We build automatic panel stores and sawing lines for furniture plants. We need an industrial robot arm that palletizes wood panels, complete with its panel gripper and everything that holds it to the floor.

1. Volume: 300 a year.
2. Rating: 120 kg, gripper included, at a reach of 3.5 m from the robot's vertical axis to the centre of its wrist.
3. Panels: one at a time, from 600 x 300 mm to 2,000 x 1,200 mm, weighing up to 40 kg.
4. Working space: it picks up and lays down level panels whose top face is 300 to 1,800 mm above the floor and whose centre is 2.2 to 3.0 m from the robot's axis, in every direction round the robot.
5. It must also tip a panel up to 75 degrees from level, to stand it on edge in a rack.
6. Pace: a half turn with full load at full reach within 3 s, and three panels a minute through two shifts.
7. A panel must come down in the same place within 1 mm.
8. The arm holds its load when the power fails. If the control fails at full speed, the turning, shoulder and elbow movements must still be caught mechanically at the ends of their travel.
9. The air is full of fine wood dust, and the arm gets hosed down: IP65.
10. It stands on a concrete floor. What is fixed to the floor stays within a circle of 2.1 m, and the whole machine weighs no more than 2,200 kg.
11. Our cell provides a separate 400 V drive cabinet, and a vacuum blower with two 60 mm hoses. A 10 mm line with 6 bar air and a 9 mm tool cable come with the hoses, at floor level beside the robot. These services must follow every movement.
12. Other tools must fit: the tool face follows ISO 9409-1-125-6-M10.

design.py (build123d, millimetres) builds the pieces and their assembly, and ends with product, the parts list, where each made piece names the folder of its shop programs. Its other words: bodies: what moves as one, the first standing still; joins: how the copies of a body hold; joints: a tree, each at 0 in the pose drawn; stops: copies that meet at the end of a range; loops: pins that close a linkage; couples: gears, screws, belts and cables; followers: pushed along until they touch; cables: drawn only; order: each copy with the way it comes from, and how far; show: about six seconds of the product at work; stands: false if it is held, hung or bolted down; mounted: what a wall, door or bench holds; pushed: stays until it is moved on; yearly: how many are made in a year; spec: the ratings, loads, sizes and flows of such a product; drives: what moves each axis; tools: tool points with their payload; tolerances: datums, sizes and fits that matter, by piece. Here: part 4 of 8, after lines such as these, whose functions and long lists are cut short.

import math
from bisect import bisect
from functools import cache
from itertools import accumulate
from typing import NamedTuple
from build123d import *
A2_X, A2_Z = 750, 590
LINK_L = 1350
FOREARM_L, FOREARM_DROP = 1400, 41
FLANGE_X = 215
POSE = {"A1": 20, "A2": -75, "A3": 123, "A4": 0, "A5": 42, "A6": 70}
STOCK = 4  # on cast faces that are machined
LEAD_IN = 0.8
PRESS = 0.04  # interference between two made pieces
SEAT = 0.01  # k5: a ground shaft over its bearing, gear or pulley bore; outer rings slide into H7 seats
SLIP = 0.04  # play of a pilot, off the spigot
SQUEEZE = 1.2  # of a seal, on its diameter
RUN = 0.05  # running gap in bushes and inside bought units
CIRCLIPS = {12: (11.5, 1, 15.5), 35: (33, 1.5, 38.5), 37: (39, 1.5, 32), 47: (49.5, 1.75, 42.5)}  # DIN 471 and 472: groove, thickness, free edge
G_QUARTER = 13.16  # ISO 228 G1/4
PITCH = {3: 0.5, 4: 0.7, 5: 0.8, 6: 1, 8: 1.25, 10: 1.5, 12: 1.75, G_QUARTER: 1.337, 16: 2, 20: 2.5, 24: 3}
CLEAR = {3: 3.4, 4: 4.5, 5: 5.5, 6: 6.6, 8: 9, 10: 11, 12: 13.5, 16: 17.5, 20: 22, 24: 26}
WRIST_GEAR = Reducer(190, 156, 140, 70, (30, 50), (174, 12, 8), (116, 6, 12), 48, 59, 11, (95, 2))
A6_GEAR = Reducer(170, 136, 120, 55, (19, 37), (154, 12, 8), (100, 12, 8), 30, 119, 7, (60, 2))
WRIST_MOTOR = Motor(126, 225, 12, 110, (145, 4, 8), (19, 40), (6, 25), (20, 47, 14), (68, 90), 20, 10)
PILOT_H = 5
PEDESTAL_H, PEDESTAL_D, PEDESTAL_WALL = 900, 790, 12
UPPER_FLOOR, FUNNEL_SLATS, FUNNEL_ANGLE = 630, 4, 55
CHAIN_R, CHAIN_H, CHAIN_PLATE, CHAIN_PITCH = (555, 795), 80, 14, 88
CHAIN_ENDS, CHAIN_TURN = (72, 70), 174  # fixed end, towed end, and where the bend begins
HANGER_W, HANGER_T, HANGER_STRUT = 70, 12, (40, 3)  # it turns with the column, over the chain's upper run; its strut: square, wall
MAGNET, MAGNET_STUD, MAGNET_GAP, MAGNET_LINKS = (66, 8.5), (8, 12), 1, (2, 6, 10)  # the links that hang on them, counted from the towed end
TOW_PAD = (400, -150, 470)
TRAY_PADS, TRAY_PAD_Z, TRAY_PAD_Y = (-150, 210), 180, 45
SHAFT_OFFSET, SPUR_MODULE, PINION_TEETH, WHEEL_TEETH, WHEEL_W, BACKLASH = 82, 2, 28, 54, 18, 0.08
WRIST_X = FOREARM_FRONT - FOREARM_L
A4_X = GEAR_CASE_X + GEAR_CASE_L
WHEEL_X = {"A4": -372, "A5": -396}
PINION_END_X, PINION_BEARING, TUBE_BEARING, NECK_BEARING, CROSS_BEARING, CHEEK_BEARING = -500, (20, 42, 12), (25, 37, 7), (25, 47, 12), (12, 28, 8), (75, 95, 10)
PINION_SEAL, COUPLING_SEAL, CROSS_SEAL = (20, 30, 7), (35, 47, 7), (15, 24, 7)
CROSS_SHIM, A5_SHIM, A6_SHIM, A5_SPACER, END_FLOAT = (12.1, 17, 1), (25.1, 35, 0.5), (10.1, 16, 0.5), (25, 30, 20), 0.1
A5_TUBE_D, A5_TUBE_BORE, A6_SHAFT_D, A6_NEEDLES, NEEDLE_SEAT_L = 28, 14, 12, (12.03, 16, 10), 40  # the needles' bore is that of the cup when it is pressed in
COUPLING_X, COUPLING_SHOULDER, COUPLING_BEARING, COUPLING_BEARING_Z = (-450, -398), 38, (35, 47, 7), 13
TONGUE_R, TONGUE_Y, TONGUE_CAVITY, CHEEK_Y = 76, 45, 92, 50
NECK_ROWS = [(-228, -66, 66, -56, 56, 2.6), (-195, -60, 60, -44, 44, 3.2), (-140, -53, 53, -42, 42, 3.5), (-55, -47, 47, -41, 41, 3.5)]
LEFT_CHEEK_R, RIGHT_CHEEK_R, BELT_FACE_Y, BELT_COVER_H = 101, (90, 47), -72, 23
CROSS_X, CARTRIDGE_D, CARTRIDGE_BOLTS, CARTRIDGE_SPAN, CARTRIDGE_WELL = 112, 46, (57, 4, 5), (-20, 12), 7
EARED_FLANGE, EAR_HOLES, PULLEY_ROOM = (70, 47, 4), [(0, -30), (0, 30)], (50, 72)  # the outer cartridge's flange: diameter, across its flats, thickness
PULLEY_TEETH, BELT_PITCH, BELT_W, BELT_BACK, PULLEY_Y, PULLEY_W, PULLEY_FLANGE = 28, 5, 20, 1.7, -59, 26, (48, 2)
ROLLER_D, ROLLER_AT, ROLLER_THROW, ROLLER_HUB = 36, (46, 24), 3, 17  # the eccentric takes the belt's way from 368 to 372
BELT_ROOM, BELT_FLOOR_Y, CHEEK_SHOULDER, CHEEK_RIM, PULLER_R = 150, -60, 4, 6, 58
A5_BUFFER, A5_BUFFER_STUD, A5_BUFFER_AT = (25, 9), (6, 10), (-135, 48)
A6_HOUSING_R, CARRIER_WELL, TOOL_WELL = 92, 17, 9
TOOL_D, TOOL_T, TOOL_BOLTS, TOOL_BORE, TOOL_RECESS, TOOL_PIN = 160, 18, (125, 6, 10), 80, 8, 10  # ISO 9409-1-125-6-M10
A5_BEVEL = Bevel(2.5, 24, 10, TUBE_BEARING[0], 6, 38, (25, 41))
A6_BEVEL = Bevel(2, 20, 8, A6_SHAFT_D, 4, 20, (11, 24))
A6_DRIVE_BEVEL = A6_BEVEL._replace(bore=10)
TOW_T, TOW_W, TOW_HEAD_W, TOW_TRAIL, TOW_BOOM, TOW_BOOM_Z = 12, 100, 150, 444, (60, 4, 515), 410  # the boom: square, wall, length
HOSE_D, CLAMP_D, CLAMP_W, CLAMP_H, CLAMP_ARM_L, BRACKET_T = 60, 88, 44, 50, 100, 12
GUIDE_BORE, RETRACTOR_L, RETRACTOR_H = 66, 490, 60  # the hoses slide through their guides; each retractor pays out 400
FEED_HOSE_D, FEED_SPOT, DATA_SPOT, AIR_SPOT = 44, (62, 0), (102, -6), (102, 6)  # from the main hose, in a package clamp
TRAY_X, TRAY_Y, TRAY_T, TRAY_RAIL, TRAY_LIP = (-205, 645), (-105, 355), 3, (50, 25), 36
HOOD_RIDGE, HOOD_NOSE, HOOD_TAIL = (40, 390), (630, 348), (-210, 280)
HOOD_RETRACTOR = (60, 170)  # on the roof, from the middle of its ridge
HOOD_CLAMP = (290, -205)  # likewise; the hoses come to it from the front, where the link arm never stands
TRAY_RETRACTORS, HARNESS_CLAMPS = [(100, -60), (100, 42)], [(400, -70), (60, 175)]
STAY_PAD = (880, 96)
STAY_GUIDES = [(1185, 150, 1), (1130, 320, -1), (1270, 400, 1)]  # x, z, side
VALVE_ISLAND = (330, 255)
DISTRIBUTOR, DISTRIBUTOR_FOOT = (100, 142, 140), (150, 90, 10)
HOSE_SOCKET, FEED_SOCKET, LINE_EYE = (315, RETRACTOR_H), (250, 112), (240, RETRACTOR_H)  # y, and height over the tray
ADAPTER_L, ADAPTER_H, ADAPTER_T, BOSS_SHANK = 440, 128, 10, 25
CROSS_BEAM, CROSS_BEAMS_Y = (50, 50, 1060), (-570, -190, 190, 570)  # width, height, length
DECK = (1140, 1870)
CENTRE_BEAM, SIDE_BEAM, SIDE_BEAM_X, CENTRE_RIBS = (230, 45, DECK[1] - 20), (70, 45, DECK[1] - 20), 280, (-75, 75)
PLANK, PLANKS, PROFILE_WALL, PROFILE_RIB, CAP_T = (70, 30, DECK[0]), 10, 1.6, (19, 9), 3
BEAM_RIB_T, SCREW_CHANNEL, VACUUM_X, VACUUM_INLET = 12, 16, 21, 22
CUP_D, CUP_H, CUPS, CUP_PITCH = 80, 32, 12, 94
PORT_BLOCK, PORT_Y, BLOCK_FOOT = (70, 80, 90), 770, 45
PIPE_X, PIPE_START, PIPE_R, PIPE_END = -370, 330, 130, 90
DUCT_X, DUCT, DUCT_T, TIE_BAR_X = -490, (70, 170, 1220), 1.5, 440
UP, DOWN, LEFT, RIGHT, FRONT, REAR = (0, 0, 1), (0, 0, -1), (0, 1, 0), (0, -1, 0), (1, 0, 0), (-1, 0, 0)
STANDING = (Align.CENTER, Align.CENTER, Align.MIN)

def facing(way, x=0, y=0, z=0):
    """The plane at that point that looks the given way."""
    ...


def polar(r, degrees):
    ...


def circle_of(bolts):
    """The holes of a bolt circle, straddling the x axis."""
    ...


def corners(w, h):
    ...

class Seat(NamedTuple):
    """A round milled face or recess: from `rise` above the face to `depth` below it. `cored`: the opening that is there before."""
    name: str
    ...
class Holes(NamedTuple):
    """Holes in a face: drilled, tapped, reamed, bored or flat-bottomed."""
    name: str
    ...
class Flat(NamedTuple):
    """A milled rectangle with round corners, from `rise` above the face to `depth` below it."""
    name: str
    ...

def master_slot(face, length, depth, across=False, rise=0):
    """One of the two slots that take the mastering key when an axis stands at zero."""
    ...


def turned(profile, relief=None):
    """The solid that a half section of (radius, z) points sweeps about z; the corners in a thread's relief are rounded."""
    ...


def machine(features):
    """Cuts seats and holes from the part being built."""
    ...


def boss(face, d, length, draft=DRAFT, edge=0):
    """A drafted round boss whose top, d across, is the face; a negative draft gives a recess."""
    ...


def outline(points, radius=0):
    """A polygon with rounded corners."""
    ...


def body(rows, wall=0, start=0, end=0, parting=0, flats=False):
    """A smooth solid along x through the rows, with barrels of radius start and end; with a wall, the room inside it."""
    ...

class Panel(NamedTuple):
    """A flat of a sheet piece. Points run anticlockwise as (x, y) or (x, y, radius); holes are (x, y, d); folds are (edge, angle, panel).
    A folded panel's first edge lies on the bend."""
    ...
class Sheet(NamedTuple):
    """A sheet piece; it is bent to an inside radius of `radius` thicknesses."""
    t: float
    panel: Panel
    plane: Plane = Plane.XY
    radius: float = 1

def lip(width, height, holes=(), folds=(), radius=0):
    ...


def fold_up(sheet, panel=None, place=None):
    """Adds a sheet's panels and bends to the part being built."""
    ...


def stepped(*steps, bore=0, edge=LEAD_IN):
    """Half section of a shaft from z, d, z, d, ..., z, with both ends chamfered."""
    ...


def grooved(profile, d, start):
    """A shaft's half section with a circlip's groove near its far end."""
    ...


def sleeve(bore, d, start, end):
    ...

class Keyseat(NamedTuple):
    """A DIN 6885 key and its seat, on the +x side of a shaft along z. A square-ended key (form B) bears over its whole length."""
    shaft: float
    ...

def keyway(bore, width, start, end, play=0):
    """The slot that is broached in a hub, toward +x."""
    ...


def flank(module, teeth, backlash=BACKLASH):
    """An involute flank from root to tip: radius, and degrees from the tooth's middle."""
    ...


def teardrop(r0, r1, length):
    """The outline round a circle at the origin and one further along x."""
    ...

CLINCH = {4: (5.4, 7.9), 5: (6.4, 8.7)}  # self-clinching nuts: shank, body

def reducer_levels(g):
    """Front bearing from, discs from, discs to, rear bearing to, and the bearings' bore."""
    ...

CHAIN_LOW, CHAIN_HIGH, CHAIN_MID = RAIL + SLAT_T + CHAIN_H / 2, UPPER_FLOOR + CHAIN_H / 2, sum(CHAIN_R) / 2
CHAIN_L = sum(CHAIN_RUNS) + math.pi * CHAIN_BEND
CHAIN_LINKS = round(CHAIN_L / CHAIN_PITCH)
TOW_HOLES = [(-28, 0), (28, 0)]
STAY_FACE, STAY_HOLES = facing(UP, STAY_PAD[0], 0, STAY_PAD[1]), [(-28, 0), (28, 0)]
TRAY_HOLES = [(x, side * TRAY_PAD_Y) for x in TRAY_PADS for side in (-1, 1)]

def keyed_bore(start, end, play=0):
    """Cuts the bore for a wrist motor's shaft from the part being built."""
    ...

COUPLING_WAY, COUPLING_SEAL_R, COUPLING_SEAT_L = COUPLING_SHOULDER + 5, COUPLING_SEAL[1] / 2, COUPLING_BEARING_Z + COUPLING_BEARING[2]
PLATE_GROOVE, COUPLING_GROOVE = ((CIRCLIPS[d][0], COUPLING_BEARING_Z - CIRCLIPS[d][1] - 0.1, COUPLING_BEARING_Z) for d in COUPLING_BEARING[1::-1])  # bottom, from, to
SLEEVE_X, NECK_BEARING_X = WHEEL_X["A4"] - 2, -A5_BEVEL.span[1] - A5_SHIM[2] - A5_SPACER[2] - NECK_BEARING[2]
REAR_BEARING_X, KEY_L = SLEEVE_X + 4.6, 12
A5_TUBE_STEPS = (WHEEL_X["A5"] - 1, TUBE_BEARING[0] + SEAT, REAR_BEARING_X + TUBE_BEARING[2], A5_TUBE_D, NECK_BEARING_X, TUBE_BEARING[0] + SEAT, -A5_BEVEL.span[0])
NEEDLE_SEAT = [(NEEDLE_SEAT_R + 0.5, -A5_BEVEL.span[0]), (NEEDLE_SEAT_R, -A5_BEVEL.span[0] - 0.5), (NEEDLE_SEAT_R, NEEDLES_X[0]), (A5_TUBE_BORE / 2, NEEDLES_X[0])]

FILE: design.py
A5_TUBE = stepped(*A5_TUBE_STEPS, bore=A5_TUBE_BORE, edge=0.5)[:-1] + NEEDLE_SEAT
WHEEL_SPACER = stepped(WHEEL_X["A5"] + WHEEL_W, A5_TUBE_D + 0.6, REAR_BEARING_X, bore=TUBE_BEARING[0] + 0.1, edge=0.2)
A5_TUBE_KEYS = [Keyseat(TUBE_BEARING[0], 6, KEY_L, z, True) for z in (WHEEL_X["A5"] + WHEEL_W / 2, KEY_L / 2 - A5_BEVEL.span[1])]
A6_SHAFT_X, A6_TIP, A6_KEY_Z = WRIST_X - PILOT_H + WRIST_MOTOR.shaft[1] + 2, A6_BEVEL.span[0] - 3, A6_BEVEL.span[0] + KEY_L / 2
# The A6 shaft bottoms in its coupling, whose ball bearing locates it both ways; its gear is pressed up to a shoulder, over the shim that sets the mesh.
A6_SHOULDER_X = -A6_BEVEL.span[1] - A6_SHIM[2]
A6_SHAFT = stepped(A6_SHAFT_X, A6_SHAFT_D, A6_SHOULDER_X, A6_DRIVE_BEVEL.bore + SEAT, -A6_TIP, edge=0.5)
A6_SHAFT_KEYS = [Keyseat(d, 4, KEY_L, z, True) for d, z in ((A6_SHAFT_D, COUPLING_X[1] - KEY_L / 2), (A6_DRIVE_BEVEL.bore, -A6_KEY_Z))]
CROSS_CLIP_Z = PULLEY_W - PULLEY_Y
CROSS_COLLAR = (TONGUE_Y + CARTRIDGE_SPAN[0] + CROSS_BEARING[2], CROSS_SEAL[0], TONGUE_Y + CARTRIDGE_SPAN[1] - CROSS_BEARING[2])  # bearings, shims, gear and pulley stack against it
CROSS_SHAFT = grooved(stepped(A6_TIP, A6_SHAFT_D + SEAT, *CROSS_COLLAR, A6_SHAFT_D + SEAT, CROSS_CLIP_Z + 2.6, edge=0.5), A6_SHAFT_D, CROSS_CLIP_Z)
CROSS_SHAFT_KEYS = [Keyseat(A6_SHAFT_D, 4, KEY_L, z, True) for z in (A6_KEY_Z, PULLEY_W / 2 - PULLEY_Y)]


def make_keyed_shaft(profile, keys):
    with BuildPart() as shaft:
        add(turned(profile))
        add([seat.slot() for seat in keys], mode=Mode.SUBTRACT)
    return shaft.part


def make_wheel_spacer():
    with BuildPart() as spacer:
        add(turned(WHEEL_SPACER))
    return spacer.part


def make_a4_input():
    """The A4 reducer's hollow input shaft."""
    g = WRIST_GEAR
    with BuildPart() as shaft:
        add(turned(stepped(SLEEVE_X, g.bore, WHEEL_X["A4"] + WHEEL_W, g.bore + 6, A4_X - RUN, g.bore - 2 * RUN, A4_X + reducer_levels(g)[3] + RUN, g.bore + 6, A4_X + g.thick - 1, bore=31)))
        add(sleeve(0, TUBE_BEARING[1] + SEAT, SLEEVE_X, REAR_BEARING_X + TUBE_BEARING[2]), mode=Mode.SUBTRACT)
        add(sleeve(0, CIRCLIPS[37][0], REAR_BEARING_X - CIRCLIPS[37][1] - 0.1, REAR_BEARING_X), mode=Mode.SUBTRACT)
        add(Keyseat(g.bore, 6, 14, WHEEL_X["A4"] + WHEEL_W / 2).key())
    return shaft.part


def make_bevel_input(g, bevel, face, way):
    """Input shaft of the A5 or A6 reducer; z runs from the bevel's apex, and the carrier's face lies at `face`."""
    rear = reducer_levels(g)[3] + RUN
    inside = (bevel.span[1], g.bore - 12, face - 3, g.bore + 6, face - RUN, g.bore - 2 * RUN, face + rear, g.bore + 6, face + g.thick - 1) if way > 0 else (
        bevel.span[1], bevel.hub, face - g.thick + 1, g.bore + 6, face - rear, g.bore - 2 * RUN, face - reducer_levels(g)[2] - 0.45, g.bore + 1.5, face - reducer_levels(g)[1], g.bore - 2 * RUN, face - 8)
    with BuildPart() as shaft:
        add(turned(stepped(bevel.span[0], bevel.bore, *inside, edge=0.5)))
        add(Keyseat(bevel.bore, bevel.key, KEY_L, sum(bevel.span) / 2, True).key())
    return shaft.part


def make_coupling():
    """It stays in the wrist with its bearing and seal, and the motor's keyed shaft slides in; a web between its bores keeps the oil from the motor."""
    (bottom, start, end), front = COUPLING_GROOVE, (A6_SHAFT_X, COUPLING_X[1])
    with BuildPart() as coupling:
        add(turned(stepped(COUPLING_X[0], COUPLING_BEARING[0] + SEAT, WRIST_X + COUPLING_SEAT_L, COUPLING_SHOULDER, COUPLING_X[1], edge=1.5)))
        add(sleeve(bottom, COUPLING_SHOULDER, WRIST_X + start, WRIST_X + end), mode=Mode.SUBTRACT)
        keyed_bore(COUPLING_X[0], A6_SHAFT_X - 1.5, 2 * SEAT)
        add([sleeve(0, A6_SHAFT_D - 2 * SEAT, *front), keyway(A6_SHAFT_D, 4, *front)], mode=Mode.SUBTRACT)
    return coupling.part


def make_bevel_gear(b):
    """Teeth run from the back cone toward the apex."""
    cone = b.module * b.teeth / math.sqrt(2)
    inner, slant = 1 - b.face / cone, math.sqrt(0.5)
    side = [polar(r, half) for r, half in flank(b.module, b.teeth / slant, 1.5 * BACKLASH)]
    side = [(side[0][0] - 1, side[0][1]), *side]
    back = [Vector(u * slant, v, (2 * cone - u) * slant) for u, v in [*side, *((u, -v) for u, v in side[::-1])]]
    r, z = (cone - 1.25 * b.module) * slant, (cone + 1.25 * b.module) * slant
    tooth = Solid.make_loft([Wire.make_polygon([p * f for p in back]) for f in (inner + 0.01, 0.98)], ruled=True)
    with BuildPart() as gear:
        add(turned([(0, z * inner), (r * inner, z * inner), (r, z), (r - 1, z + 1), (0, z + 1)]))
        add(sleeve(0, b.hub, *b.span))
        with PolarLocations(0, b.teeth):
            add(tooth)
        Hole(b.bore / 2)
        add(keyway(b.bore, b.key, 0, b.span[1]), mode=Mode.SUBTRACT)
    return gear.part


PULLEY_R = PULLEY_TEETH * BELT_PITCH / 2 / math.pi - 0.57
ROLLER_SCREW_AT = (ROLLER_AT[0] + ROLLER_THROW, ROLLER_AT[1])


def make_pulley():
    """Its outer flange is loose, and goes on after the belt."""
    flange, t = PULLEY_FLANGE
    with BuildPart() as pulley:
        with BuildSketch():
            Circle(PULLEY_R)
            with PolarLocations(PULLEY_R - 0.5, PULLEY_TEETH):
                Circle(1.6, mode=Mode.SUBTRACT)
        extrude(amount=PULLEY_W - t)
        add(sleeve(0, flange, 0, t))
        Hole(A6_SHAFT_D / 2)
        add(keyway(A6_SHAFT_D, 4, 0, PULLEY_W), mode=Mode.SUBTRACT)
    return pulley.part


def belt_outline(back):
    """The way round both pulleys and under the tension roller, so far out from the pulleys' tips."""
    wheels = [(Vector(0, 0), PULLEY_R + back), (Vector(CROSS_X, 0), PULLEY_R + back), (Vector(ROLLER_AT), back - BELT_BACK - ROLLER_D / 2)]
    runs = []
    for (a, ra), (b, rb) in zip(wheels, [*wheels[1:], wheels[0]]):
        out = (b - a).normalized().rotate(Axis.Z, -math.degrees(math.acos((ra - rb) / (b - a).length)))
        runs.append((a + out * ra, b + out * rb))
    with BuildSketch() as sketch:
        with BuildLine():
            for (start, end), (after, _) in zip(runs, [*runs[1:], runs[0]]):
                Line(start, end)
                TangentArc(end, after, tangent=end - start)
        make_face()
    return sketch.sketch.face()


def make_belt():
    """The belt's back; its teeth are left off."""
    with BuildPart() as belt:
        extrude(belt_outline(BELT_BACK), BELT_W, UP)
        extrude(belt_outline(0), BELT_W, UP, mode=Mode.SUBTRACT)
    return belt.part


def make_tension_roller():
    """A ball-borne roller on an eccentric hub, drawn as one solid about its screw."""
    with BuildPart() as roller:
        add(Pos(-ROLLER_THROW) * turned(stepped(0, 22, 1, ROLLER_D, BELT_W + 3, edge=0.5)))
        Hole(CLEAR[6] / 2)
        add(sleeve(0, 11, ROLLER_HUB, BELT_W + 3), mode=Mode.SUBTRACT)
    return roller.part


CARTRIDGE_TOP = facing(UP, z=CARTRIDGE_SPAN[1] + 1)
EAR_Z = CARTRIDGE_TOP.origin.Z - EARED_FLANGE[2]


def cartridge_profile(flange, seat):
    (start, end), top, d, width = CARTRIDGE_SPAN, CARTRIDGE_TOP.origin.Z, CROSS_BEARING[1], CROSS_BEARING[2]
    outside = stepped(start, 36, start + 9, CARTRIDGE_D - SLIP, seat, flange, top, bore=d + 1)
    return [*outside, (d / 2, top - 0.5), (d / 2, end - width - END_FLOAT), (CROSS_SEAL[1] / 2, end - width - END_FLOAT), (CROSS_SEAL[1] / 2, start + width), (d / 2, start + width), (d / 2, start + 0.5)]


# The inner cartridge's flange is the journal of the fork's right cheek
CARTRIDGE, EARED_CARTRIDGE = cartridge_profile(CHEEK_BEARING[0], 0), cartridge_profile(EARED_FLANGE[0], EAR_Z)
CARTRIDGE_CUTS = [Holes("screw wells", CARTRIDGE_TOP, "flat", 9.5, CARTRIDGE_WELL, circle_of(CARTRIDGE_BOLTS)), Holes("screw holes", CARTRIDGE_TOP, "drill", CLEAR[5], CARTRIDGE_SPAN[1] + 2, circle_of(CARTRIDGE_BOLTS))]
EARED_CARTRIDGE_CUTS = [Flat("flats", CARTRIDGE_TOP, (22, 80), 9, EARED_FLANGE[2] + 0.5, at=[(side * (EARED_FLANGE[1] / 2 + 11), 0) for side in (-1, 1)]),
                        Holes("screw holes", CARTRIDGE_TOP, "drill", CLEAR[5], EARED_FLANGE[2] + 1, EAR_HOLES)]


def make_cartridge(profile, cuts):
    with BuildPart() as cartridge:
        add(turned(profile))
        machine(cuts)
    return cartridge.part


# ================================================================ wrist body and swing housing
BODY_X = A4_X + WRIST_GEAR.flange[1]
BODY_FACE, TONGUE_LEFT, TONGUE_RIGHT = facing(REAR, BODY_X), facing(LEFT, y=TONGUE_Y + 3), facing(RIGHT, y=-TONGUE_Y)
BODY_POCKET = WRIST_GEAR.thick - WRIST_GEAR.flange[1] + 2
A5_BUFFER_FACES = [facing(side, A5_BUFFER_AT[0], 0, side[2] * A5_BUFFER_AT[1]) for side in (UP, DOWN)]
WRIST_BODY_CUTS = [
    Seat("left face", TONGUE_LEFT, 2 * TONGUE_R + 12, rise=STOCK, cored=TONGUE_CAVITY - 10),
    Seat("A5 carrier pilot", TONGUE_LEFT, WRIST_GEAR.carrier, 3, cored=TONGUE_CAVITY - 10, fit=True),
    Seat("bevel room", TONGUE_LEFT.offset(-3), TONGUE_CAVITY, TONGUE_Y + 34, cored=CARTRIDGE_D - 10),
    Seat("right face", TONGUE_RIGHT, 2 * TONGUE_R + 12, rise=STOCK, cored=CARTRIDGE_D - 10),
    Holes("cartridge seat", TONGUE_RIGHT, "bore", CARTRIDGE_D, 13),
    Holes("cartridge threads", TONGUE_RIGHT, "tap", 5, 13, circle_of(CARTRIDGE_BOLTS)),
    Holes("carrier screw wells", TONGUE_RIGHT, "flat", 20, CARRIER_WELL, circle_of(WRIST_GEAR.out_bolts)),
    Holes("carrier screw holes", TONGUE_RIGHT, "drill", CLEAR[12], 2 * TONGUE_Y + 0.5, circle_of(WRIST_GEAR.out_bolts)),
    Seat("A4 reducer face", BODY_FACE, WRIST_GEAR.od + 12, rise=1.5 * STOCK, cored=WRIST_GEAR.spigot - 12),
    Seat("A4 reducer pilot", BODY_FACE, WRIST_GEAR.spigot, BODY_POCKET, cored=58, fit=True),
    Holes("shaft way", facing(REAR, NECK_BEARING_X), "flat", A5_SHIM[1] + 1, -NECK_BEARING_X - 40),
    Holes("neck bearing seat", facing(REAR, NECK_BEARING_X), "bore", NECK_BEARING[1], NECK_BEARING[2] + 0.5, rise=16),  # the core's cone leads into it
    *[cut for face in A5_BUFFER_FACES for cut in (Seat("buffer seat", face, A5_BUFFER[0] + 6, rise=8), Holes("buffer thread", face, "tap", A5_BUFFER_STUD[0], A5_BUFFER_STUD[1] + 1))],
    master_slot(facing(REAR, BODY_X, 0, WRIST_GEAR.od / 2 + 5), 24, 12, across=True),
    master_slot(facing(LEFT, -LEFT_CHEEK_R - 18, TONGUE_Y - 3), 30, 4, rise=2),
    Holes("A4 case threads", BODY_FACE, "tap", 8, 18, circle_of(WRIST_GEAR.case_bolts)),
]


def wrist_body_skin():
    r = WRIST_GEAR.od / 2
    with BuildPart() as skin:
        add(body(NECK_ROWS))
        add(facing(FRONT).location * turned([(0, BODY_X - STOCK), (r, BODY_X - STOCK), (r, BODY_X + 24), (r - 12, BODY_X + 32), (40, BODY_X + 46), (0, BODY_X + 46)]))
        add(facing(LEFT).location * turned([(0, -TONGUE_Y - 3), (TONGUE_R, -TONGUE_Y - 3), (TONGUE_R + 2.5, 0), (TONGUE_R, TONGUE_Y + 6), (0, TONGUE_Y + 6)]))
    return skin.part


def wrist_body_room(prints=10):
    with BuildPart() as room:
        add(boss(TONGUE_LEFT.offset(prints), TONGUE_CAVITY - 10, TONGUE_Y + 34 + prints, 0))
        add(boss(TONGUE_RIGHT.offset(prints), CARTRIDGE_D - 10, 20 + prints, 0))
        add(boss(BODY_FACE.offset(prints), WRIST_GEAR.spigot - 12, BODY_POCKET - 3 + prints))
        add(facing(FRONT).location * turned([(0, BODY_X), (29, BODY_X), (29, NECK_BEARING_X - 22), (19.5, NECK_BEARING_X + 4), (19.5, NECK_BEARING_X + 8), (14, NECK_BEARING_X + 8), (14, 0), (0, 0)]))
    return room.part


def make_wrist_body():
    with BuildPart() as wrist:
        add(wrist_body_skin())
        add(wrist_body_room(), mode=Mode.SUBTRACT)
        machine(WRIST_BODY_CUTS)
    return wrist.part


A6_X = FLANGE_X - TOOL_T
A5_CASE_FACE, A6_CASE_FACE = facing(LEFT, y=TONGUE_Y + WRIST_GEAR.flange[0]), facing(FRONT, A6_X - A6_GEAR.flange[1])
BELT_FACE, CARTRIDGE_FACE = facing(RIGHT, y=BELT_FACE_Y), facing(RIGHT, CROSS_X, -TONGUE_Y - EAR_Z)
BELT_COVER_HOLES = [(x, side * z) for x, z in ((-71, 41), (0, 82), (68, 56), (116, 42)) for side in (-1, 1)]
A6_CASE_HOLES = [(y, z) for y, z in circle_of(A6_GEAR.case_bolts) if y > BELT_FACE_Y]
SWING_CUTS = [
    Seat("A5 reducer face", A5_CASE_FACE, WRIST_GEAR.od + 20, rise=2 * STOCK, cored=WRIST_GEAR.spigot - 12),
    Seat("A5 reducer pilot", A5_CASE_FACE, WRIST_GEAR.spigot, 27, cored=WRIST_GEAR.spigot - 12, fit=True),
    Holes("A5 case threads", A5_CASE_FACE, "tap", 8, 19, circle_of(WRIST_GEAR.case_bolts)),
    Flat("belt cover face", BELT_FACE, (280, 200), 12, rise=STOCK, at=[(35, 0)]),
    Seat("cheek plate seat", BELT_FACE, BELT_ROOM, -BELT_FACE_Y - CHEEK_Y - CHEEK_SHOULDER, cored=BELT_ROOM - 20, fit=True),
    Seat("way to the carrier screws", BELT_FACE, BELT_ROOM - 10, 24, cored=BELT_ROOM - 20),
    Flat("pulley room", BELT_FACE, PULLEY_ROOM, 9, CARTRIDGE_FACE.origin.Y - BELT_FACE_Y, at=[(CROSS_X, 0)]),
    Flat("belt way", BELT_FACE, (64, 60), 9, BELT_FLOOR_Y - BELT_FACE_Y, at=[(CROSS_X - 32, 0)]),
    master_slot(facing(LEFT, -LEFT_CHEEK_R - 4, A5_CASE_FACE.origin.Y), 24, 27),
    master_slot(facing(FRONT, A6_CASE_FACE.origin.X, 0, -A6_HOUSING_R - 6), 24, 12, across=True),
    Holes("cartridge seat", CARTRIDGE_FACE, "bore", CARTRIDGE_D, TONGUE_Y + EAR_Z - 6),
    Holes("cartridge threads", CARTRIDGE_FACE, "tap", 5, 13, EAR_HOLES),
    Holes("belt cover threads", BELT_FACE, "tap", 5, 12, BELT_COVER_HOLES),
    Seat("A6 reducer face", A6_CASE_FACE, 2 * A6_HOUSING_R + 12, rise=1.5 * STOCK, cored=A6_GEAR.spigot - 12),
    Seat("A6 reducer pilot", A6_CASE_FACE, A6_GEAR.spigot, A6_GEAR.thick - A6_GEAR.flange[1] + 1, cored=36, fit=True),
    Holes("bevel room", A6_CASE_FACE, "flat", 48, 60),
    Holes("A6 case threads", A6_CASE_FACE, "tap", 8, 19, A6_CASE_HOLES),
]


def swing_housing_skin():
    front = A6_CASE_FACE.origin.X + 3
    with BuildPart() as skin:
        add(facing(FRONT).location * turned([(0, 78), (52, 78), (A6_HOUSING_R, 132), (A6_HOUSING_R, front), (0, front)]))
        extrude(facing(LEFT) * teardrop(LEFT_CHEEK_R + 2, 60, 92), A5_CASE_FACE.origin.Y + 3, LEFT, taper=1.5)
        extrude(facing(RIGHT) * teardrop(RIGHT_CHEEK_R[0] + 2, RIGHT_CHEEK_R[1] + 2, CROSS_X), 3 - BELT_FACE_Y, RIGHT, taper=1.5)
        split(bisect_by=BELT_FACE.offset(3), keep=Keep.BOTTOM)
    return skin.part


def swing_housing_room(prints=10):
    with BuildPart() as room:  # the fork's gap, relieved for the neck at both ends of the swing
        extrude(Plane.XZ * outline([(-130, -125), (160, -125), (82, -12), (82, 12), (160, 125), (-130, 125)], 8), CHEEK_Y, both=True)
        add(boss(A5_CASE_FACE.offset(prints), WRIST_GEAR.spigot - 12, 30 + prints))
        add(boss(BELT_FACE.offset(prints), BELT_ROOM - 20, 30 + prints))
        add(boss(A6_CASE_FACE.offset(prints), A6_GEAR.spigot - 12, 16 + prints))
        add(boss(A6_CASE_FACE, 42, 57, -1))
    return room.part


def make_swing_housing():
    with BuildPart() as swing:
        add(swing_housing_skin())
        add(swing_housing_room(), mode=Mode.SUBTRACT)
        machine(SWING_CUTS)
    return swing.part


def cheek_plate_profile():
    """z runs to the right from the wrist's middle."""
    d, width, inner, seat, r = CHEEK_BEARING[1] - 2 * SEAT, CHEEK_BEARING[2], TONGUE_Y + 1, CHEEK_Y + CHEEK_SHOULDER, BELT_ROOM / 2 - CHEEK_RIM
    outside = stepped(inner, 2 * r, seat, BELT_ROOM + PRESS, -BELT_FACE_Y, bore=d + 2 * LEAD_IN)[:-1]
    return [*outside, (r, -BELT_FACE_Y), (r, -BELT_FLOOR_Y), (d / 2 - 3, -BELT_FLOOR_Y), (d / 2 - 3, inner + width), (d / 2, inner + width), (d / 2, inner + LEAD_IN)]


CHEEK_PLATE_CUTS = [Flat("belt way", facing(UP, z=-BELT_FACE_Y), (50, 92), 9, BELT_FLOOR_Y - BELT_FACE_Y, at=[(62, 0)]), Holes("roller thread", facing(UP, z=-BELT_FLOOR_Y), "tap", 6, 9, [ROLLER_SCREW_AT]),
                    Holes("puller threads", facing(UP, z=-BELT_FLOOR_Y), "tap", 6, 9, [(0, side * PULLER_R) for side in (-1, 1)])]


def make_cheek_plate():
    """Closes the fork's right cheek after the carrier screws are in, and carries its bearing and the belt's tension roller; the belt cover keeps it home."""
    with BuildPart() as plate:
        add(turned(cheek_plate_profile()))
        machine(CHEEK_PLATE_CUTS)
    return plate.part


CAP_RIM, CAP_H = 8, 38
WRIST_CAP = [(0, 24), (WRIST_GEAR.spigot / 2, 24), (WRIST_GEAR.spigot / 2, LEAD_IN), (WRIST_GEAR.spigot / 2 + LEAD_IN, 0), (98, 0), (98, 19), (94.5, 23), (84, 30), (60, 35), (25, CAP_H), (0, CAP_H)]
WRIST_CAP_CUTS = [Holes("screw wells", facing(UP, z=CAP_RIM), "flat", 14, 0, circle_of(WRIST_GEAR.case_bolts), rise=CAP_H - CAP_RIM),
                  Holes("screw holes", facing(UP, z=CAP_RIM), "flat", CLEAR[8], CAP_RIM + 0.5, circle_of(WRIST_GEAR.case_bolts)),
                  Holes("oil plug thread", facing(UP, z=CAP_H), "tap", 16, 19, fine=True)]


def make_wrist_cap():
    with BuildPart() as cap:
        add(turned(WRIST_CAP))
        machine(WRIST_CAP_CUTS)
    return cap.part


BELT_COVER_RIM, BELT_COVER_EDGE = 16, 5
BELT_COVER_CUTS = [Seat("large room", facing(DOWN), BELT_ROOM - 2 * CHEEK_RIM, 17), Flat("belt way", facing(DOWN), (100, 66), 32, 17, at=[(CROSS_X - 16, 0)]),
                   Seat("roller room", facing(DOWN, *ROLLER_SCREW_AT), ROLLER_D + 2 * ROLLER_THROW + 2, 17),
                   Holes("screw wells", facing(UP, z=BELT_COVER_H), "flat", 10, BELT_COVER_H - BELT_COVER_RIM, BELT_COVER_HOLES),
                   Holes("screw holes", facing(DOWN), "drill", CLEAR[5], BELT_COVER_RIM + 1, BELT_COVER_HOLES)]


def make_belt_cover():
    with BuildPart() as cover:
        extrude(teardrop(*RIGHT_CHEEK_R, CROSS_X), BELT_COVER_H, UP)
        chamfer(cover.edges().group_by(Axis.Z)[-1], BELT_COVER_EDGE)
        machine(BELT_COVER_CUTS)
    return cover.part


TOOL_FACE = facing(UP, z=TOOL_T)
TOOL_HOLES, TOOL_PIN_AT = [polar(TOOL_BOLTS[0] / 2, 60 * k) for k in range(TOOL_BOLTS[1])], [polar(TOOL_BOLTS[0] / 2, 90)]
TOOL_FLANGE = [*stepped(-PILOT_H, A6_GEAR.bore - SLIP, 0, TOOL_D, TOOL_T)[:-1], (TOOL_BORE / 2 + LEAD_IN, TOOL_T), (TOOL_BORE / 2, TOOL_T - LEAD_IN), (TOOL_BORE / 2, TOOL_T - TOOL_RECESS), (0, TOOL_T - TOOL_RECESS)]
TOOL_FLANGE_CUTS = [Holes("carrier screw holes", TOOL_FACE, "drill", CLEAR[8], TOOL_T + 1, circle_of(A6_GEAR.out_bolts)),
                    Holes("carrier screw wells", TOOL_FACE, "flat", 14, TOOL_WELL, circle_of(A6_GEAR.out_bolts)),
                    Holes("tool threads", TOOL_FACE, "tap", TOOL_BOLTS[2], TOOL_T + 3.5, TOOL_HOLES),
                    Holes("pin hole", TOOL_FACE, "ream", TOOL_PIN, 10, TOOL_PIN_AT), master_slot(facing(UP, 0, -TOOL_D / 2 - 6, TOOL_T), 24, TOOL_T + 0.5, across=True)]


def make_tool_flange():
    with BuildPart() as flange:
        add(turned(TOOL_FLANGE))
        machine(TOOL_FLANGE_CUTS)
    return flange.part


# ================================================================ hose package
TOW_Y = TOW_PAD[1] - TOW_BOOM[2] - 2 * TOW_T
TOW_TIP, TOW_TIP_HOLES = (TOW_PAD[0] - TOW_TRAIL, UPPER_FLOOR + CHAIN_H + 1 - PEDESTAL_H), [(-4, 24), (36, 24)]
TOW_TIP_FACE = facing(RIGHT, TOW_TIP[0], TOW_Y, TOW_TIP[1])
TOW_HEAD = (TOW_BOOM_Z - TOW_BOOM[0] / 2 - 10, TOW_BOOM_Z + TOW_BOOM[0] / 2 + 10)
# A square tube is welded between the flange on the column and the plate that trails down to the chain; the plate's hole vents it
TOW_FLANGE = Sheet(TOW_T, Panel([(side * TOW_W / 2, z, 12) for side, z in ((-1, TOW_HEAD[0] - TOW_PAD[2]), (1, TOW_HEAD[0] - TOW_PAD[2]), (1, 24), (-1, 24))], [(*p, CLEAR[12]) for p in TOW_HOLES]))
TOW_ARM = Sheet(TOW_T, Panel([(TOW_TIP[0] - TOW_W / 2, TOW_TIP[1], 12), (TOW_TIP[0] + TOW_W / 2, TOW_TIP[1], 20), (TOW_PAD[0] + TOW_W / 2, TOW_HEAD[0], 20), (TOW_PAD[0] + TOW_W / 2, TOW_HEAD[1], 12),
                              (TOW_PAD[0] + TOW_W / 2 - TOW_HEAD_W, TOW_HEAD[1], 20)],
                             [*((TOW_TIP[0] + x, TOW_TIP[1] + z, CLEAR[12]) for x, z in TOW_TIP_HOLES), (TOW_PAD[0], TOW_BOOM_Z - 18, TOW_T)]), facing(RIGHT, y=TOW_Y + TOW_T))
TOW_CLAMP_FACE = facing(RIGHT, TOW_PAD[0] - 0.55 * TOW_TRAIL, TOW_Y, 60)
TOW_ARM_CUTS = [Holes("clamp thread", TOW_CLAMP_FACE, "tap", 12, TOW_T + 4)]
# The chain's bend sweeps the circle beyond the upper trough, so there the upper run hangs from above, by a steel cross bar under each magnet. The bend lays the bars on and peels them off
MAGNET_ANGLES = [math.degrees((link - 0.5) * CHAIN_L / CHAIN_LINKS / CHAIN_MID) + CHAIN_ENDS[1] + POSE["A1"] - 180 for link in MAGNET_LINKS]
HANGER_Z = UPPER_FLOOR + CHAIN_H - 3 + MAGNET_GAP + MAGNET[1] - PEDESTAL_H
STRUT_AT, STRUT_L = (TOW_PAD[0], -math.sqrt(CHAIN_MID ** 2 - TOW_PAD[0] ** 2)), TOW_BOOM_Z - TOW_BOOM[0] / 2 - HANGER_Z - HANGER_T
HANGER_CUTS = [Holes("magnet threads", facing(UP, z=HANGER_T), "tap", MAGNET_STUD[0], HANGER_T + 4, [polar(CHAIN_MID, angle) for angle in MAGNET_ANGLES])]

CLAMP_ARM = Sheet(BRACKET_T, Panel([(-22, -22, 10), (22, -22, 10), (22, CLAMP_ARM_L + 22, 10), (-22, CLAMP_ARM_L + 22, 10)], [(0, 0, CLEAR[12])]))
CLAMP_ARM_CUTS = [Holes("clamp thread", facing(UP, z=BRACKET_T), "tap", 12, BRACKET_T + 4, [(0, CLAMP_ARM_L)])]


def make_tow_arm():
    with BuildPart() as arm:
        fold_up(TOW_ARM)
        machine(TOW_ARM_CUTS)
    return arm.part


def hanger_face():
    with BuildSketch() as sketch:
        with BuildLine():
            arc = CenterArc((0, 0), CHAIN_MID, MAGNET_ANGLES[0], MAGNET_ANGLES[-1] - MAGNET_ANGLES[0])
        SlotArc(arc, HANGER_W)
        with Locations(STRUT_AT):
            Circle(HANGER_T / 2, mode=Mode.SUBTRACT)  # vents the strut
    return sketch.sketch.face()


def make_chain_hanger():
    with BuildPart() as hanger:
        extrude(hanger_face(), HANGER_T, UP)
        machine(HANGER_CUTS)
    return hanger.part


def make_hanger_strut():
    return make_tow_boom((*HANGER_STRUT, STRUT_L))


def make_tow_boom(sizes=TOW_BOOM):
    side, wall, length = sizes
    with BuildPart() as boom:
        with BuildSketch():
            RectangleRounded(side, side, 2 * wall)
            RectangleRounded(side - 2 * wall, side - 2 * wall, wall, mode=Mode.SUBTRACT)
        extrude(amount=length)
    return boom.part


def make_clamp_arm():
    with BuildPart() as arm:
        fold_up(CLAMP_ARM)
        machine(CLAMP_ARM_CUTS)
    return arm.part


TRAY_Z = TRAY_PAD_Z + TRAY_RAIL[1]
TRAY_L, TRAY_W, TRAY_MID = TRAY_X[1] - TRAY_X[0], TRAY_Y[1] - TRAY_Y[0], sum(TRAY_Y) / 2
TRAY_TIP_Y = TRAY_Y[1] - 40
HOOD_SCREWS = [(x, TRAY_Z + 26) for x in (-150, 220, 590)]
ISLAND_HOLES = [(VALVE_ISLAND[0] + x, VALVE_ISLAND[1]) for x in (-60, 60)]
TRAY_RAIL_CUTS = [Holes("screw holes", facing(UP, z=TRAY_RAIL[1]), "drill", CLEAR[12], TRAY_RAIL[1] + 1, [(0, -TRAY_PAD_Y), (0, TRAY_PAD_Y)]),
                  Holes("tray thread", facing(UP, z=TRAY_RAIL[1]), "tap", 6, 16, [(0, TRAY_TIP_Y)])]
TRAY_SMALL_HOLES = [*((x, TRAY_TIP_Y) for x in TRAY_PADS), *ISLAND_HOLES]
TRAY_STUDS = [*((x + along, y) for x, y in TRAY_RETRACTORS for along in (0, RETRACTOR_L)), *HARNESS_CLAMPS]
HOSE_TRAY = Sheet(TRAY_T, Panel([(TRAY_X[0], TRAY_Y[0]), (TRAY_X[1], TRAY_Y[0]), (TRAY_X[1], TRAY_Y[1]), (TRAY_X[0], TRAY_Y[1])],
                                [*((*p, CLEAR[12]) for p in TRAY_HOLES + TRAY_STUDS), *((*p, CLEAR[6]) for p in TRAY_SMALL_HOLES)],
                                [(edge, 90, lip(TRAY_L, TRAY_LIP, radius=8)) for edge in (0, 2)]), Plane.XY.offset(TRAY_Z), 1.5)
TRAY_SIDES = [facing(RIGHT, y=TRAY_Y[0] - 2.5 * TRAY_T), facing(LEFT, y=TRAY_Y[1] + 2.5 * TRAY_T)]
HOSE_TRAY_CUTS = [Holes("holes for the clinch nuts", side, "drill", CLINCH[5][0], TRAY_T + 1, [(x, z * side.y_dir.Z) for x, z in HOOD_SCREWS]) for side in TRAY_SIDES]


def make_tray_rail():
    with BuildPart() as rail:
        with Locations((0, TRAY_MID)):
            Box(TRAY_RAIL[0], TRAY_W, TRAY_RAIL[1], align=STANDING)
        machine(TRAY_RAIL_CUTS)
    return rail.part


def make_hose_tray():
    with BuildPart() as tray:
        fold_up(HOSE_TRAY)
        machine(HOSE_TRAY_CUTS)
    return tray.part


def hose_hood_sheet():
    """A roof with two cheeks, and a sloping tail through which the hose comes in."""
    ridge, nose, tail = (Vector(x, TRAY_MID, z) for x, z in (HOOD_RIDGE, HOOD_NOSE, HOOD_TAIL))
    roof, length, width, r = Plane(ridge, x_dir=nose - ridge, z_dir=(nose - ridge).cross(Vector(LEFT))), (nose - ridge).length, TRAY_W + 2 * TRAY_T, 1.5 * TRAY_T

    def on_cheek(x, z, side):
        p = roof.to_local_coords(Vector(x, TRAY_MID, z))
        return p.X if side > 0 else length - p.X, -p.Z - r

    skirt = [(TRAY_X[1], TRAY_Z), (TRAY_X[0], TRAY_Z), (HOOD_TAIL[0], HOOD_TAIL[1] - r)]
    folds = [(edge, -90, Panel([(0, 0), (length, 0), *((*on_cheek(*p, side), 8) for p in skirt[::side])], [(*on_cheek(*p, side), CLEAR[6]) for p in HOOD_SCREWS])) for edge, side in ((0, -1), (2, 1))]
    slope = (tail - ridge).length
    inlet = [(x + width / 2, y + slope / 2) for x, y in corners(width - 80, slope - 70)]
    folds.append((3, -(ridge - tail).get_angle(nose - ridge), lip(width, slope)._replace(windows=[inlet])))
    studs = [HOOD_CLAMP, *((HOOD_RETRACTOR[0] + along, HOOD_RETRACTOR[1]) for along in (0, RETRACTOR_L))]
    return Sheet(TRAY_T, Panel([(0, -width / 2), (length, -width / 2), (length, width / 2), (0, width / 2)], [(*p, CLEAR[12]) for p in studs], folds), roof, 1.5)


def make_hose_hood():
    with BuildPart() as hood:
        fold_up(hose_hood_sheet())
    return hood.part


STAY_Y, STAY_SOLE = -55, STAY_PAD[1] + 2.5 * BRACKET_T
HOSE_STAY = Sheet(BRACKET_T, Panel([(STAY_PAD[0] - 50, STAY_SOLE), (STAY_PAD[0] + 50, STAY_SOLE), (STAY_PAD[0] + 50, STAY_SOLE + 6), (1215, STAY_SOLE + 6, 15), (1215, 320, 20), (1310, 400, 15), (1270, 440, 15),
                                    (1180, 350, 20), (1100, 350, 15), (1100, 295, 15), (1160, 290, 20), (1160, 205, 20), (STAY_PAD[0] - 50, 205, 15)],
                                   folds=[(0, -90, lip(100, 62, [(50 + x, -STAY_Y - 1.5 * BRACKET_T, CLEAR[10]) for x, _ in STAY_HOLES], radius=10))]), facing(RIGHT, y=STAY_Y), 1.5)
HOSE_STAY_CUTS = [Holes("clamp threads", facing(RIGHT, y=STAY_Y - BRACKET_T), "tap", 12, BRACKET_T + 4, [p[:2] for p in STAY_GUIDES])]


def make_hose_stay():
    with BuildPart() as stay:
        fold_up(HOSE_STAY)
        machine(HOSE_STAY_CUTS)
    return stay.part


def make_valve_island():
    """A manifold with six valve slices; z = 0 is its mounting face."""
    with BuildPart() as island:
        Box(170, 110, 36, align=STANDING)
        with Locations((0, 0, 36)), GridLocations(24, 1, 6, 1):
            Box(20, 96, 54, align=STANDING)
        with GridLocations(120, 1, 2, 1):
            Cylinder(3, 14, align=STANDING, mode=Mode.SUBTRACT)
    return island.part


DISTRIBUTOR_X = VALVE_ISLAND[0] + DISTRIBUTOR_FOOT[0] / 2


def make_hose_distributor():
    """The fixed end of the loops in the hood: its sockets look to the rear."""
    with BuildPart() as distributor:
        with Locations(((DISTRIBUTOR_FOOT[0] + DISTRIBUTOR[0]) / 2, (DISTRIBUTOR[1] - DISTRIBUTOR_FOOT[1]) / 2)):
            Box(*DISTRIBUTOR, align=STANDING)
        fillet(distributor.edges().filter_by(Axis.Z), 5)
        Box(*DISTRIBUTOR_FOOT, align=STANDING)
        for (y, z), d, depth in ((HOSE_SOCKET, HOSE_D, 80), (FEED_SOCKET, FEED_HOSE_D, 80), (LINE_EYE, 30, DISTRIBUTOR[0])):
            with Locations(facing(FRONT, DISTRIBUTOR_FOOT[0] / 2, y - VALVE_ISLAND[1], z)):
                Cylinder(d / 2, depth, align=STANDING, mode=Mode.SUBTRACT)
        with Locations((DISTRIBUTOR_FOOT[0] / 2 + 60, (HOSE_SOCKET[0] + FEED_SOCKET[0]) / 2 - VALVE_ISLAND[1], FEED_SOCKET[1] - 12)):  # the chamber that joins the sockets
            Box(40, 80, 40, mode=Mode.SUBTRACT)
        with GridLocations(120, 1, 2, 1):
            Hole(CLEAR[6] / 2)
    return distributor.part


# ================================================================ vacuum gripper
CROSS_Z = -ADAPTER_H - CROSS_BEAM[1]
BEAM_Z = CROSS_Z - SIDE_BEAM[1]
PLANK_Z = BEAM_Z - PLANK[1]
PLANKS_Y = [(k - (PLANKS - 1) / 2) * (DECK[1] - PLANK[0]) / (PLANKS - 1) for k in range(PLANKS)]
CUPS_X = [(k - (CUPS - 1) / 2) * CUP_PITCH for k in range(CUPS)]
BEAM_RIBS = (-SIDE_BEAM_X, *CENTRE_RIBS, SIDE_BEAM_X)
ADAPTER_SCREWS_X, ADAPTER_PIN = (-195, -135, 135, 195), (8, 20)
PORT_SCREWS, VACUUM_HOLE, VACUUM_OFFSET = (-32, 32), 16, 23
VALVE_SCREWS, VALVE_SOLE = (-45, 45), 8
ADAPTER_W = 2 * (CROSS_BEAMS_Y[2] - 40 - 4 * ADAPTER_T)
ADAPTER_FOOT_HOLES = [(ADAPTER_L / 2 + x, 40, 16) for x in CENTRE_RIBS]
ADAPTER_FEET, ADAPTER_HOLES = facing(UP, z=ADAPTER_T - ADAPTER_H), [(x, y) for x in ADAPTER_SCREWS_X for y in CROSS_BEAMS_Y[1:3]]
GRIPPER_ADAPTER = Sheet(ADAPTER_T, Panel(corners(ADAPTER_L, ADAPTER_W), [(*p, CLEAR[10]) for p in TOOL_HOLES],
                                         [(edge, -90, lip(ADAPTER_L, ADAPTER_H - 5 * ADAPTER_T, folds=[(2, 90, lip(ADAPTER_L, 65, ADAPTER_FOOT_HOLES, radius=12))])) for edge in (0, 2)]),
                        Plane.XY.offset(-ADAPTER_T), 1.5)
GRIPPER_ADAPTER_CUTS = [Holes("pin hole", facing(UP), "ream", TOOL_PIN, ADAPTER_T + 1, TOOL_PIN_AT), Holes("boss hole", facing(UP), "ream", BOSS_SHANK, ADAPTER_T + 1),
                        Holes("screw holes", ADAPTER_FEET, "drill", CLEAR[8], ADAPTER_T + 1, ADAPTER_HOLES),
                        Holes("locating pin holes", facing(DOWN, z=-ADAPTER_H), "ream", ADAPTER_PIN[0], ADAPTER_T + 1, [(0, y) for y in CROSS_BEAMS_Y[1:3]])]
CENTRING_BOSS = stepped(-ADAPTER_T, BOSS_SHANK + PRESS, 0, TOOL_BORE - SLIP, TOOL_RECESS - 1)


def make_centring_boss():
    with BuildPart() as centring:
        add(turned(CENTRING_BOSS))
    return centring.part


def make_gripper_adapter():
    with BuildPart() as adapter:
        fold_up(GRIPPER_ADAPTER)
        machine(GRIPPER_ADAPTER_CUTS)
    return adapter.part


class Profile(NamedTuple):
    """A hollow aluminium extrusion along y, with webs between its chambers and ribs that take threads."""
    size: tuple
    ribs: tuple
    cuts: list
    webs: tuple = ()
    floor_ribs: tuple = ()
    rib_t: float = BEAM_RIB_T
    wall: float = PROFILE_WALL
    rib_w: float = PROFILE_RIB[0]

    def rim(self):
        return [(x, z + self.size[1] / 2) for x, z in corners(*self.size[:2])]

    def chambers(self):
        (w, h, _), t, (rib, deep), half = self.size, self.wall, PROFILE_RIB, self.rib_w / 2
        walls = [(t - w) / 2, *self.webs, (w - t) / 2]
        for a, b in zip(walls, walls[1:]):
            floor = [p for x in self.floor_ribs if a < x < b for p in ((x - rib / 2 - 4, t), (x - rib / 2, deep), (x + rib / 2, deep), (x + rib / 2 + 4, t))]
            roof = [p for x in self.ribs if a < x < b and b - a > rib for p in ((x + half + 4, h - t), (x + half, h - self.rib_t), (x - half, h - self.rib_t), (x - half - 4, h - t))]
            top = h - (t if b - a > rib else self.rib_t)
            yield [(a + t / 2, t), *floor, (b - t / 2, t), (b - t / 2, top), *roof, (a + t / 2, top)]


def channel_webs(*ribs):
    """A web on each side of a row of screws: they bear its clamp force and keep it out of the vacuum."""
    return [x + side * SCREW_CHANNEL / 2 for x in ribs for side in (-1, 1)]


def rib_threads(name, size, d, at):
    return Holes(name, facing(UP, z=size[1]), "tap", d, BEAM_RIB_T + 2.2 * PITCH[d], at)


def screw_holes(name, size, d, at):
    return Holes(name, facing(UP, z=size[1]), "drill", CLEAR[d], size[1] + 1, at)


def floor_screw_holes(at):
    """M8 screws bear on a cross beam's floor, and go in through its roof."""
    return [Holes("access holes", facing(UP, z=CROSS_BEAM[1]), "drill", 15, BEAM_RIB_T + 1, at), Holes("screw holes", facing(DOWN), "drill", CLEAR[8], PROFILE_RIB[1] + 1, [(x, -y) for x, y in at])]


VALVE_HOLES = [(CENTRE_RIBS[0], side * PORT_Y + y) for side in (-1, 1) for y in VALVE_SCREWS]
DECK_PLANK = Profile(PLANK, (0,), [rib_threads("beam threads", PLANK, 6, [(0, x) for x in BEAM_RIBS]),
                                   Holes("vacuum holes", facing(UP, z=PLANK[1]), "drill", VACUUM_HOLE, PROFILE_WALL + 1, [(-VACUUM_OFFSET, side * SIDE_BEAM_X + VACUUM_X) for side in (-1, 1)]),
                                   Holes("cup threads", facing(DOWN), "tap", G_QUARTER, PROFILE_RIB[1] + 3, [(0, x) for x in CUPS_X])], (), (0,), PROFILE_RIB[1], rib_w=10)
CENTRE_PROFILE = Profile(CENTRE_BEAM, CENTRE_RIBS, [screw_holes("plank screw holes", CENTRE_BEAM, 6, [(x, y) for x in CENTRE_RIBS for y in PLANKS_Y]),
                                                    rib_threads("cross beam threads", CENTRE_BEAM, 8, [(x, y) for x in CENTRE_RIBS for y in CROSS_BEAMS_Y]),
                                                    rib_threads("valve threads", CENTRE_BEAM, 6, VALVE_HOLES)], channel_webs(*CENTRE_RIBS), wall=2.5)
SIDE_CUTS = [screw_holes("plank screw holes", SIDE_BEAM, 6, [(0, y) for y in PLANKS_Y]), rib_threads("cross beam threads", SIDE_BEAM, 8, [(0, y) for y in CROSS_BEAMS_Y]),
             rib_threads("block threads", SIDE_BEAM, 6, [(0, side * PORT_Y + y) for side in (-1, 1) for y in PORT_SCREWS])]
VACUUM_PROFILE = Profile(SIDE_BEAM, (0,), [*SIDE_CUTS, Holes("inlets", facing(UP, z=SIDE_BEAM[1]), "drill", VACUUM_INLET, PROFILE_WALL + 1, [(VACUUM_X, -PORT_Y), (VACUUM_X, PORT_Y)]),
                                           Holes("vacuum holes", facing(DOWN), "drill", VACUUM_HOLE, PROFILE_WALL + 1, [(VACUUM_X, -y - VACUUM_OFFSET) for y in PLANKS_Y])], channel_webs(0))
CROSS_PROFILE = Profile(CROSS_BEAM, (0,), [*floor_screw_holes([(0, x) for x in BEAM_RIBS]),
                                           rib_threads("adapter, duct and tie bar threads", CROSS_BEAM, 8, [(0, x) for x in (DUCT_X, *ADAPTER_SCREWS_X, TIE_BAR_X)]),
                                           Holes("locating pin hole", facing(UP, z=CROSS_BEAM[1]), "ream", ADAPTER_PIN[0], BEAM_RIB_T + 1),
                                           rib_threads("pipe clamp thread", CROSS_BEAM, 12, [(0, PIPE_X)])], floor_ribs=(0,))
TIE_PROFILE = Profile((*CROSS_BEAM[:2], DUCT[2]), (0,), floor_screw_holes([(0, y) for y in CROSS_BEAMS_Y]), floor_ribs=(0,))


def make_profile(profile):
    with BuildPart() as beam:
        with BuildSketch(Plane.XZ):
            Polygon(*profile.rim(), align=None)
            for chamber in profile.chambers():
                Polygon(*chamber, align=None, mode=Mode.SUBTRACT)
        extrude(amount=profile.size[2] / 2, both=True)
        machine(profile.cuts)
    return beam.part


def make_end_cap(width, height):
    with BuildPart() as cap:
        with BuildSketch():
            RectangleRounded(width, height, 1)
        extrude(amount=CAP_T)
    return cap.part


PORT_HEIGHT = 52
PORT_FACE = facing(REAR, -PORT_BLOCK[0] / 2, 0, PORT_HEIGHT)
PORT_BLOCK_CUTS = [Holes("outlet", facing(DOWN), "drill", VACUUM_INLET, PORT_HEIGHT, [(VACUUM_X, 0)]), Holes("screw holes", facing(DOWN), "drill", CLEAR[6], BLOCK_FOOT + 2, [(0, y) for y in PORT_SCREWS]),
                   Holes("screw wells", facing(UP, z=PORT_BLOCK[2]), "flat", 11, PORT_BLOCK[2] - BLOCK_FOOT, [(0, y) for y in PORT_SCREWS]), Holes("hose tail seat", PORT_FACE, "bore", 44, 60)]
TAIL_NECK, TAIL_L, PIPE_WALL = (10, 44), 50, 3


def tail_profile(seat):
    """A beaded hose tail that is bonded into a bore of that size."""
    return stepped(-18, seat - 0.1, 0, HOSE_D + 8, TAIL_NECK[0], HOSE_D - 6, TAIL_NECK[1], HOSE_D - 6 + SQUEEZE, TAIL_L, bore=seat - 8)


HOSE_TAIL, PIPE_TAIL = tail_profile(44), tail_profile(HOSE_D - 2 * PIPE_WALL)


def make_port_block():
    with BuildPart() as block:
        Box(*PORT_BLOCK, align=STANDING)
        machine(PORT_BLOCK_CUTS)
    return block.part


def make_hose_tail(profile):
    with BuildPart() as tail:
        add(turned(profile))
    return tail.part


PIPE_RUN = PORT_Y - PIPE_START - PIPE_R


def make_vacuum_pipe():
    with BuildPart() as pipe:
        with BuildLine():
            FilletPolyline((0, 0), (0, PIPE_RUN + PIPE_R), (PIPE_R + PIPE_END, PIPE_RUN + PIPE_R), radius=PIPE_R)
        with BuildSketch(Plane.XZ):
            Circle(HOSE_D / 2)
            Circle(HOSE_D / 2 - PIPE_WALL, mode=Mode.SUBTRACT)
        sweep()
    return pipe.part


def make_vacuum_valve():
    with BuildPart() as valve:
        add(turned(stepped(-30, 76, -5, 98, 60, 76, 72, HOSE_D - 6, 100, HOSE_D - 6 + SQUEEZE, 106, bore=40, edge=3)))
        add(sleeve(0, HOSE_D + 0.4, -30, 0), mode=Mode.SUBTRACT)
        with Locations((0, 58, 28)):  # pilot solenoid
            Box(34, 36, 40)
        with Locations(facing(LEFT, 0, -CLAMP_H - CROSS_BEAM[1], CENTRE_RIBS[0] - PIPE_X - PIPE_R - PIPE_END)):  # foot on the centre beam
            with Locations((0, 13)):
                Box(110, 52, VALVE_SOLE, align=STANDING)
            with Locations((0, 27)):
                Box(30, 24, 60, align=STANDING)
            with Locations([(x, 0) for x in VALVE_SCREWS]):
                Cylinder(CLEAR[6] / 2, VALVE_SOLE, align=STANDING, mode=Mode.SUBTRACT)
    return valve.part


CABLE_DUCT = Sheet(DUCT_T, Panel(corners(DUCT[0] - 10, DUCT[2]), [(0, y, CLEAR[8]) for y in CROSS_BEAMS_Y],
                                 [(1, 90, lip(DUCT[2], 40, radius=6)), (3, 90, lip(DUCT[2], DUCT[1] - 15, folds=[(2, 45, lip(DUCT[2], 24, radius=6))]))]), radius=1.5)


def make_cable_duct():
    with BuildPart() as duct:
        fold_up(CABLE_DUCT)
    return duct.part


def make_sensor_block():
    """Vacuum switch, blow-off valve and panel sensor on one foot."""
    with BuildPart() as block:
        Box(*PORT_BLOCK[:2], BLOCK_FOOT, align=STANDING)
        with Locations((VACUUM_X, 0)):  # port
            Cylinder(VACUUM_INLET / 2, 20, align=STANDING, mode=Mode.SUBTRACT)
        with Locations([(0, y) for y in PORT_SCREWS]):
            Hole(CLEAR[6] / 2)
        with Locations((-150, 0, 4)):
            Box(260, 44, 30, align=STANDING)
        with Locations((-205, 0, 34)), GridLocations(55, 1, 3, 1):
            Cylinder(18, 64, align=STANDING)
    return block.part


# ================================================================ where the links stand
FLOOR = Location()
BASE = Pos(0, 0, PEDESTAL_H) * Rot(0, 0, 180)
COLUMN = BASE * Rot(0, 0, -POSE["A1"])
LINK = COLUMN * Pos(A2_X, 0, A2_Z) * Rot(0, POSE["A2"], 0)
ARM = LINK * Pos(LINK_L, 0, 0) * Rot(0, POSE["A3"], 0)
WRIST_CENTRE = ARM * Pos(FOREARM_L, 0, -FOREARM_DROP)
WRIST = WRIST_CENTRE * Rot(POSE["A4"], 0, 0)
SWING = WRIST * Rot(0, POSE["A5"], 0)
FLANGE = SWING * Rot(POSE["A6"], 0, 0)
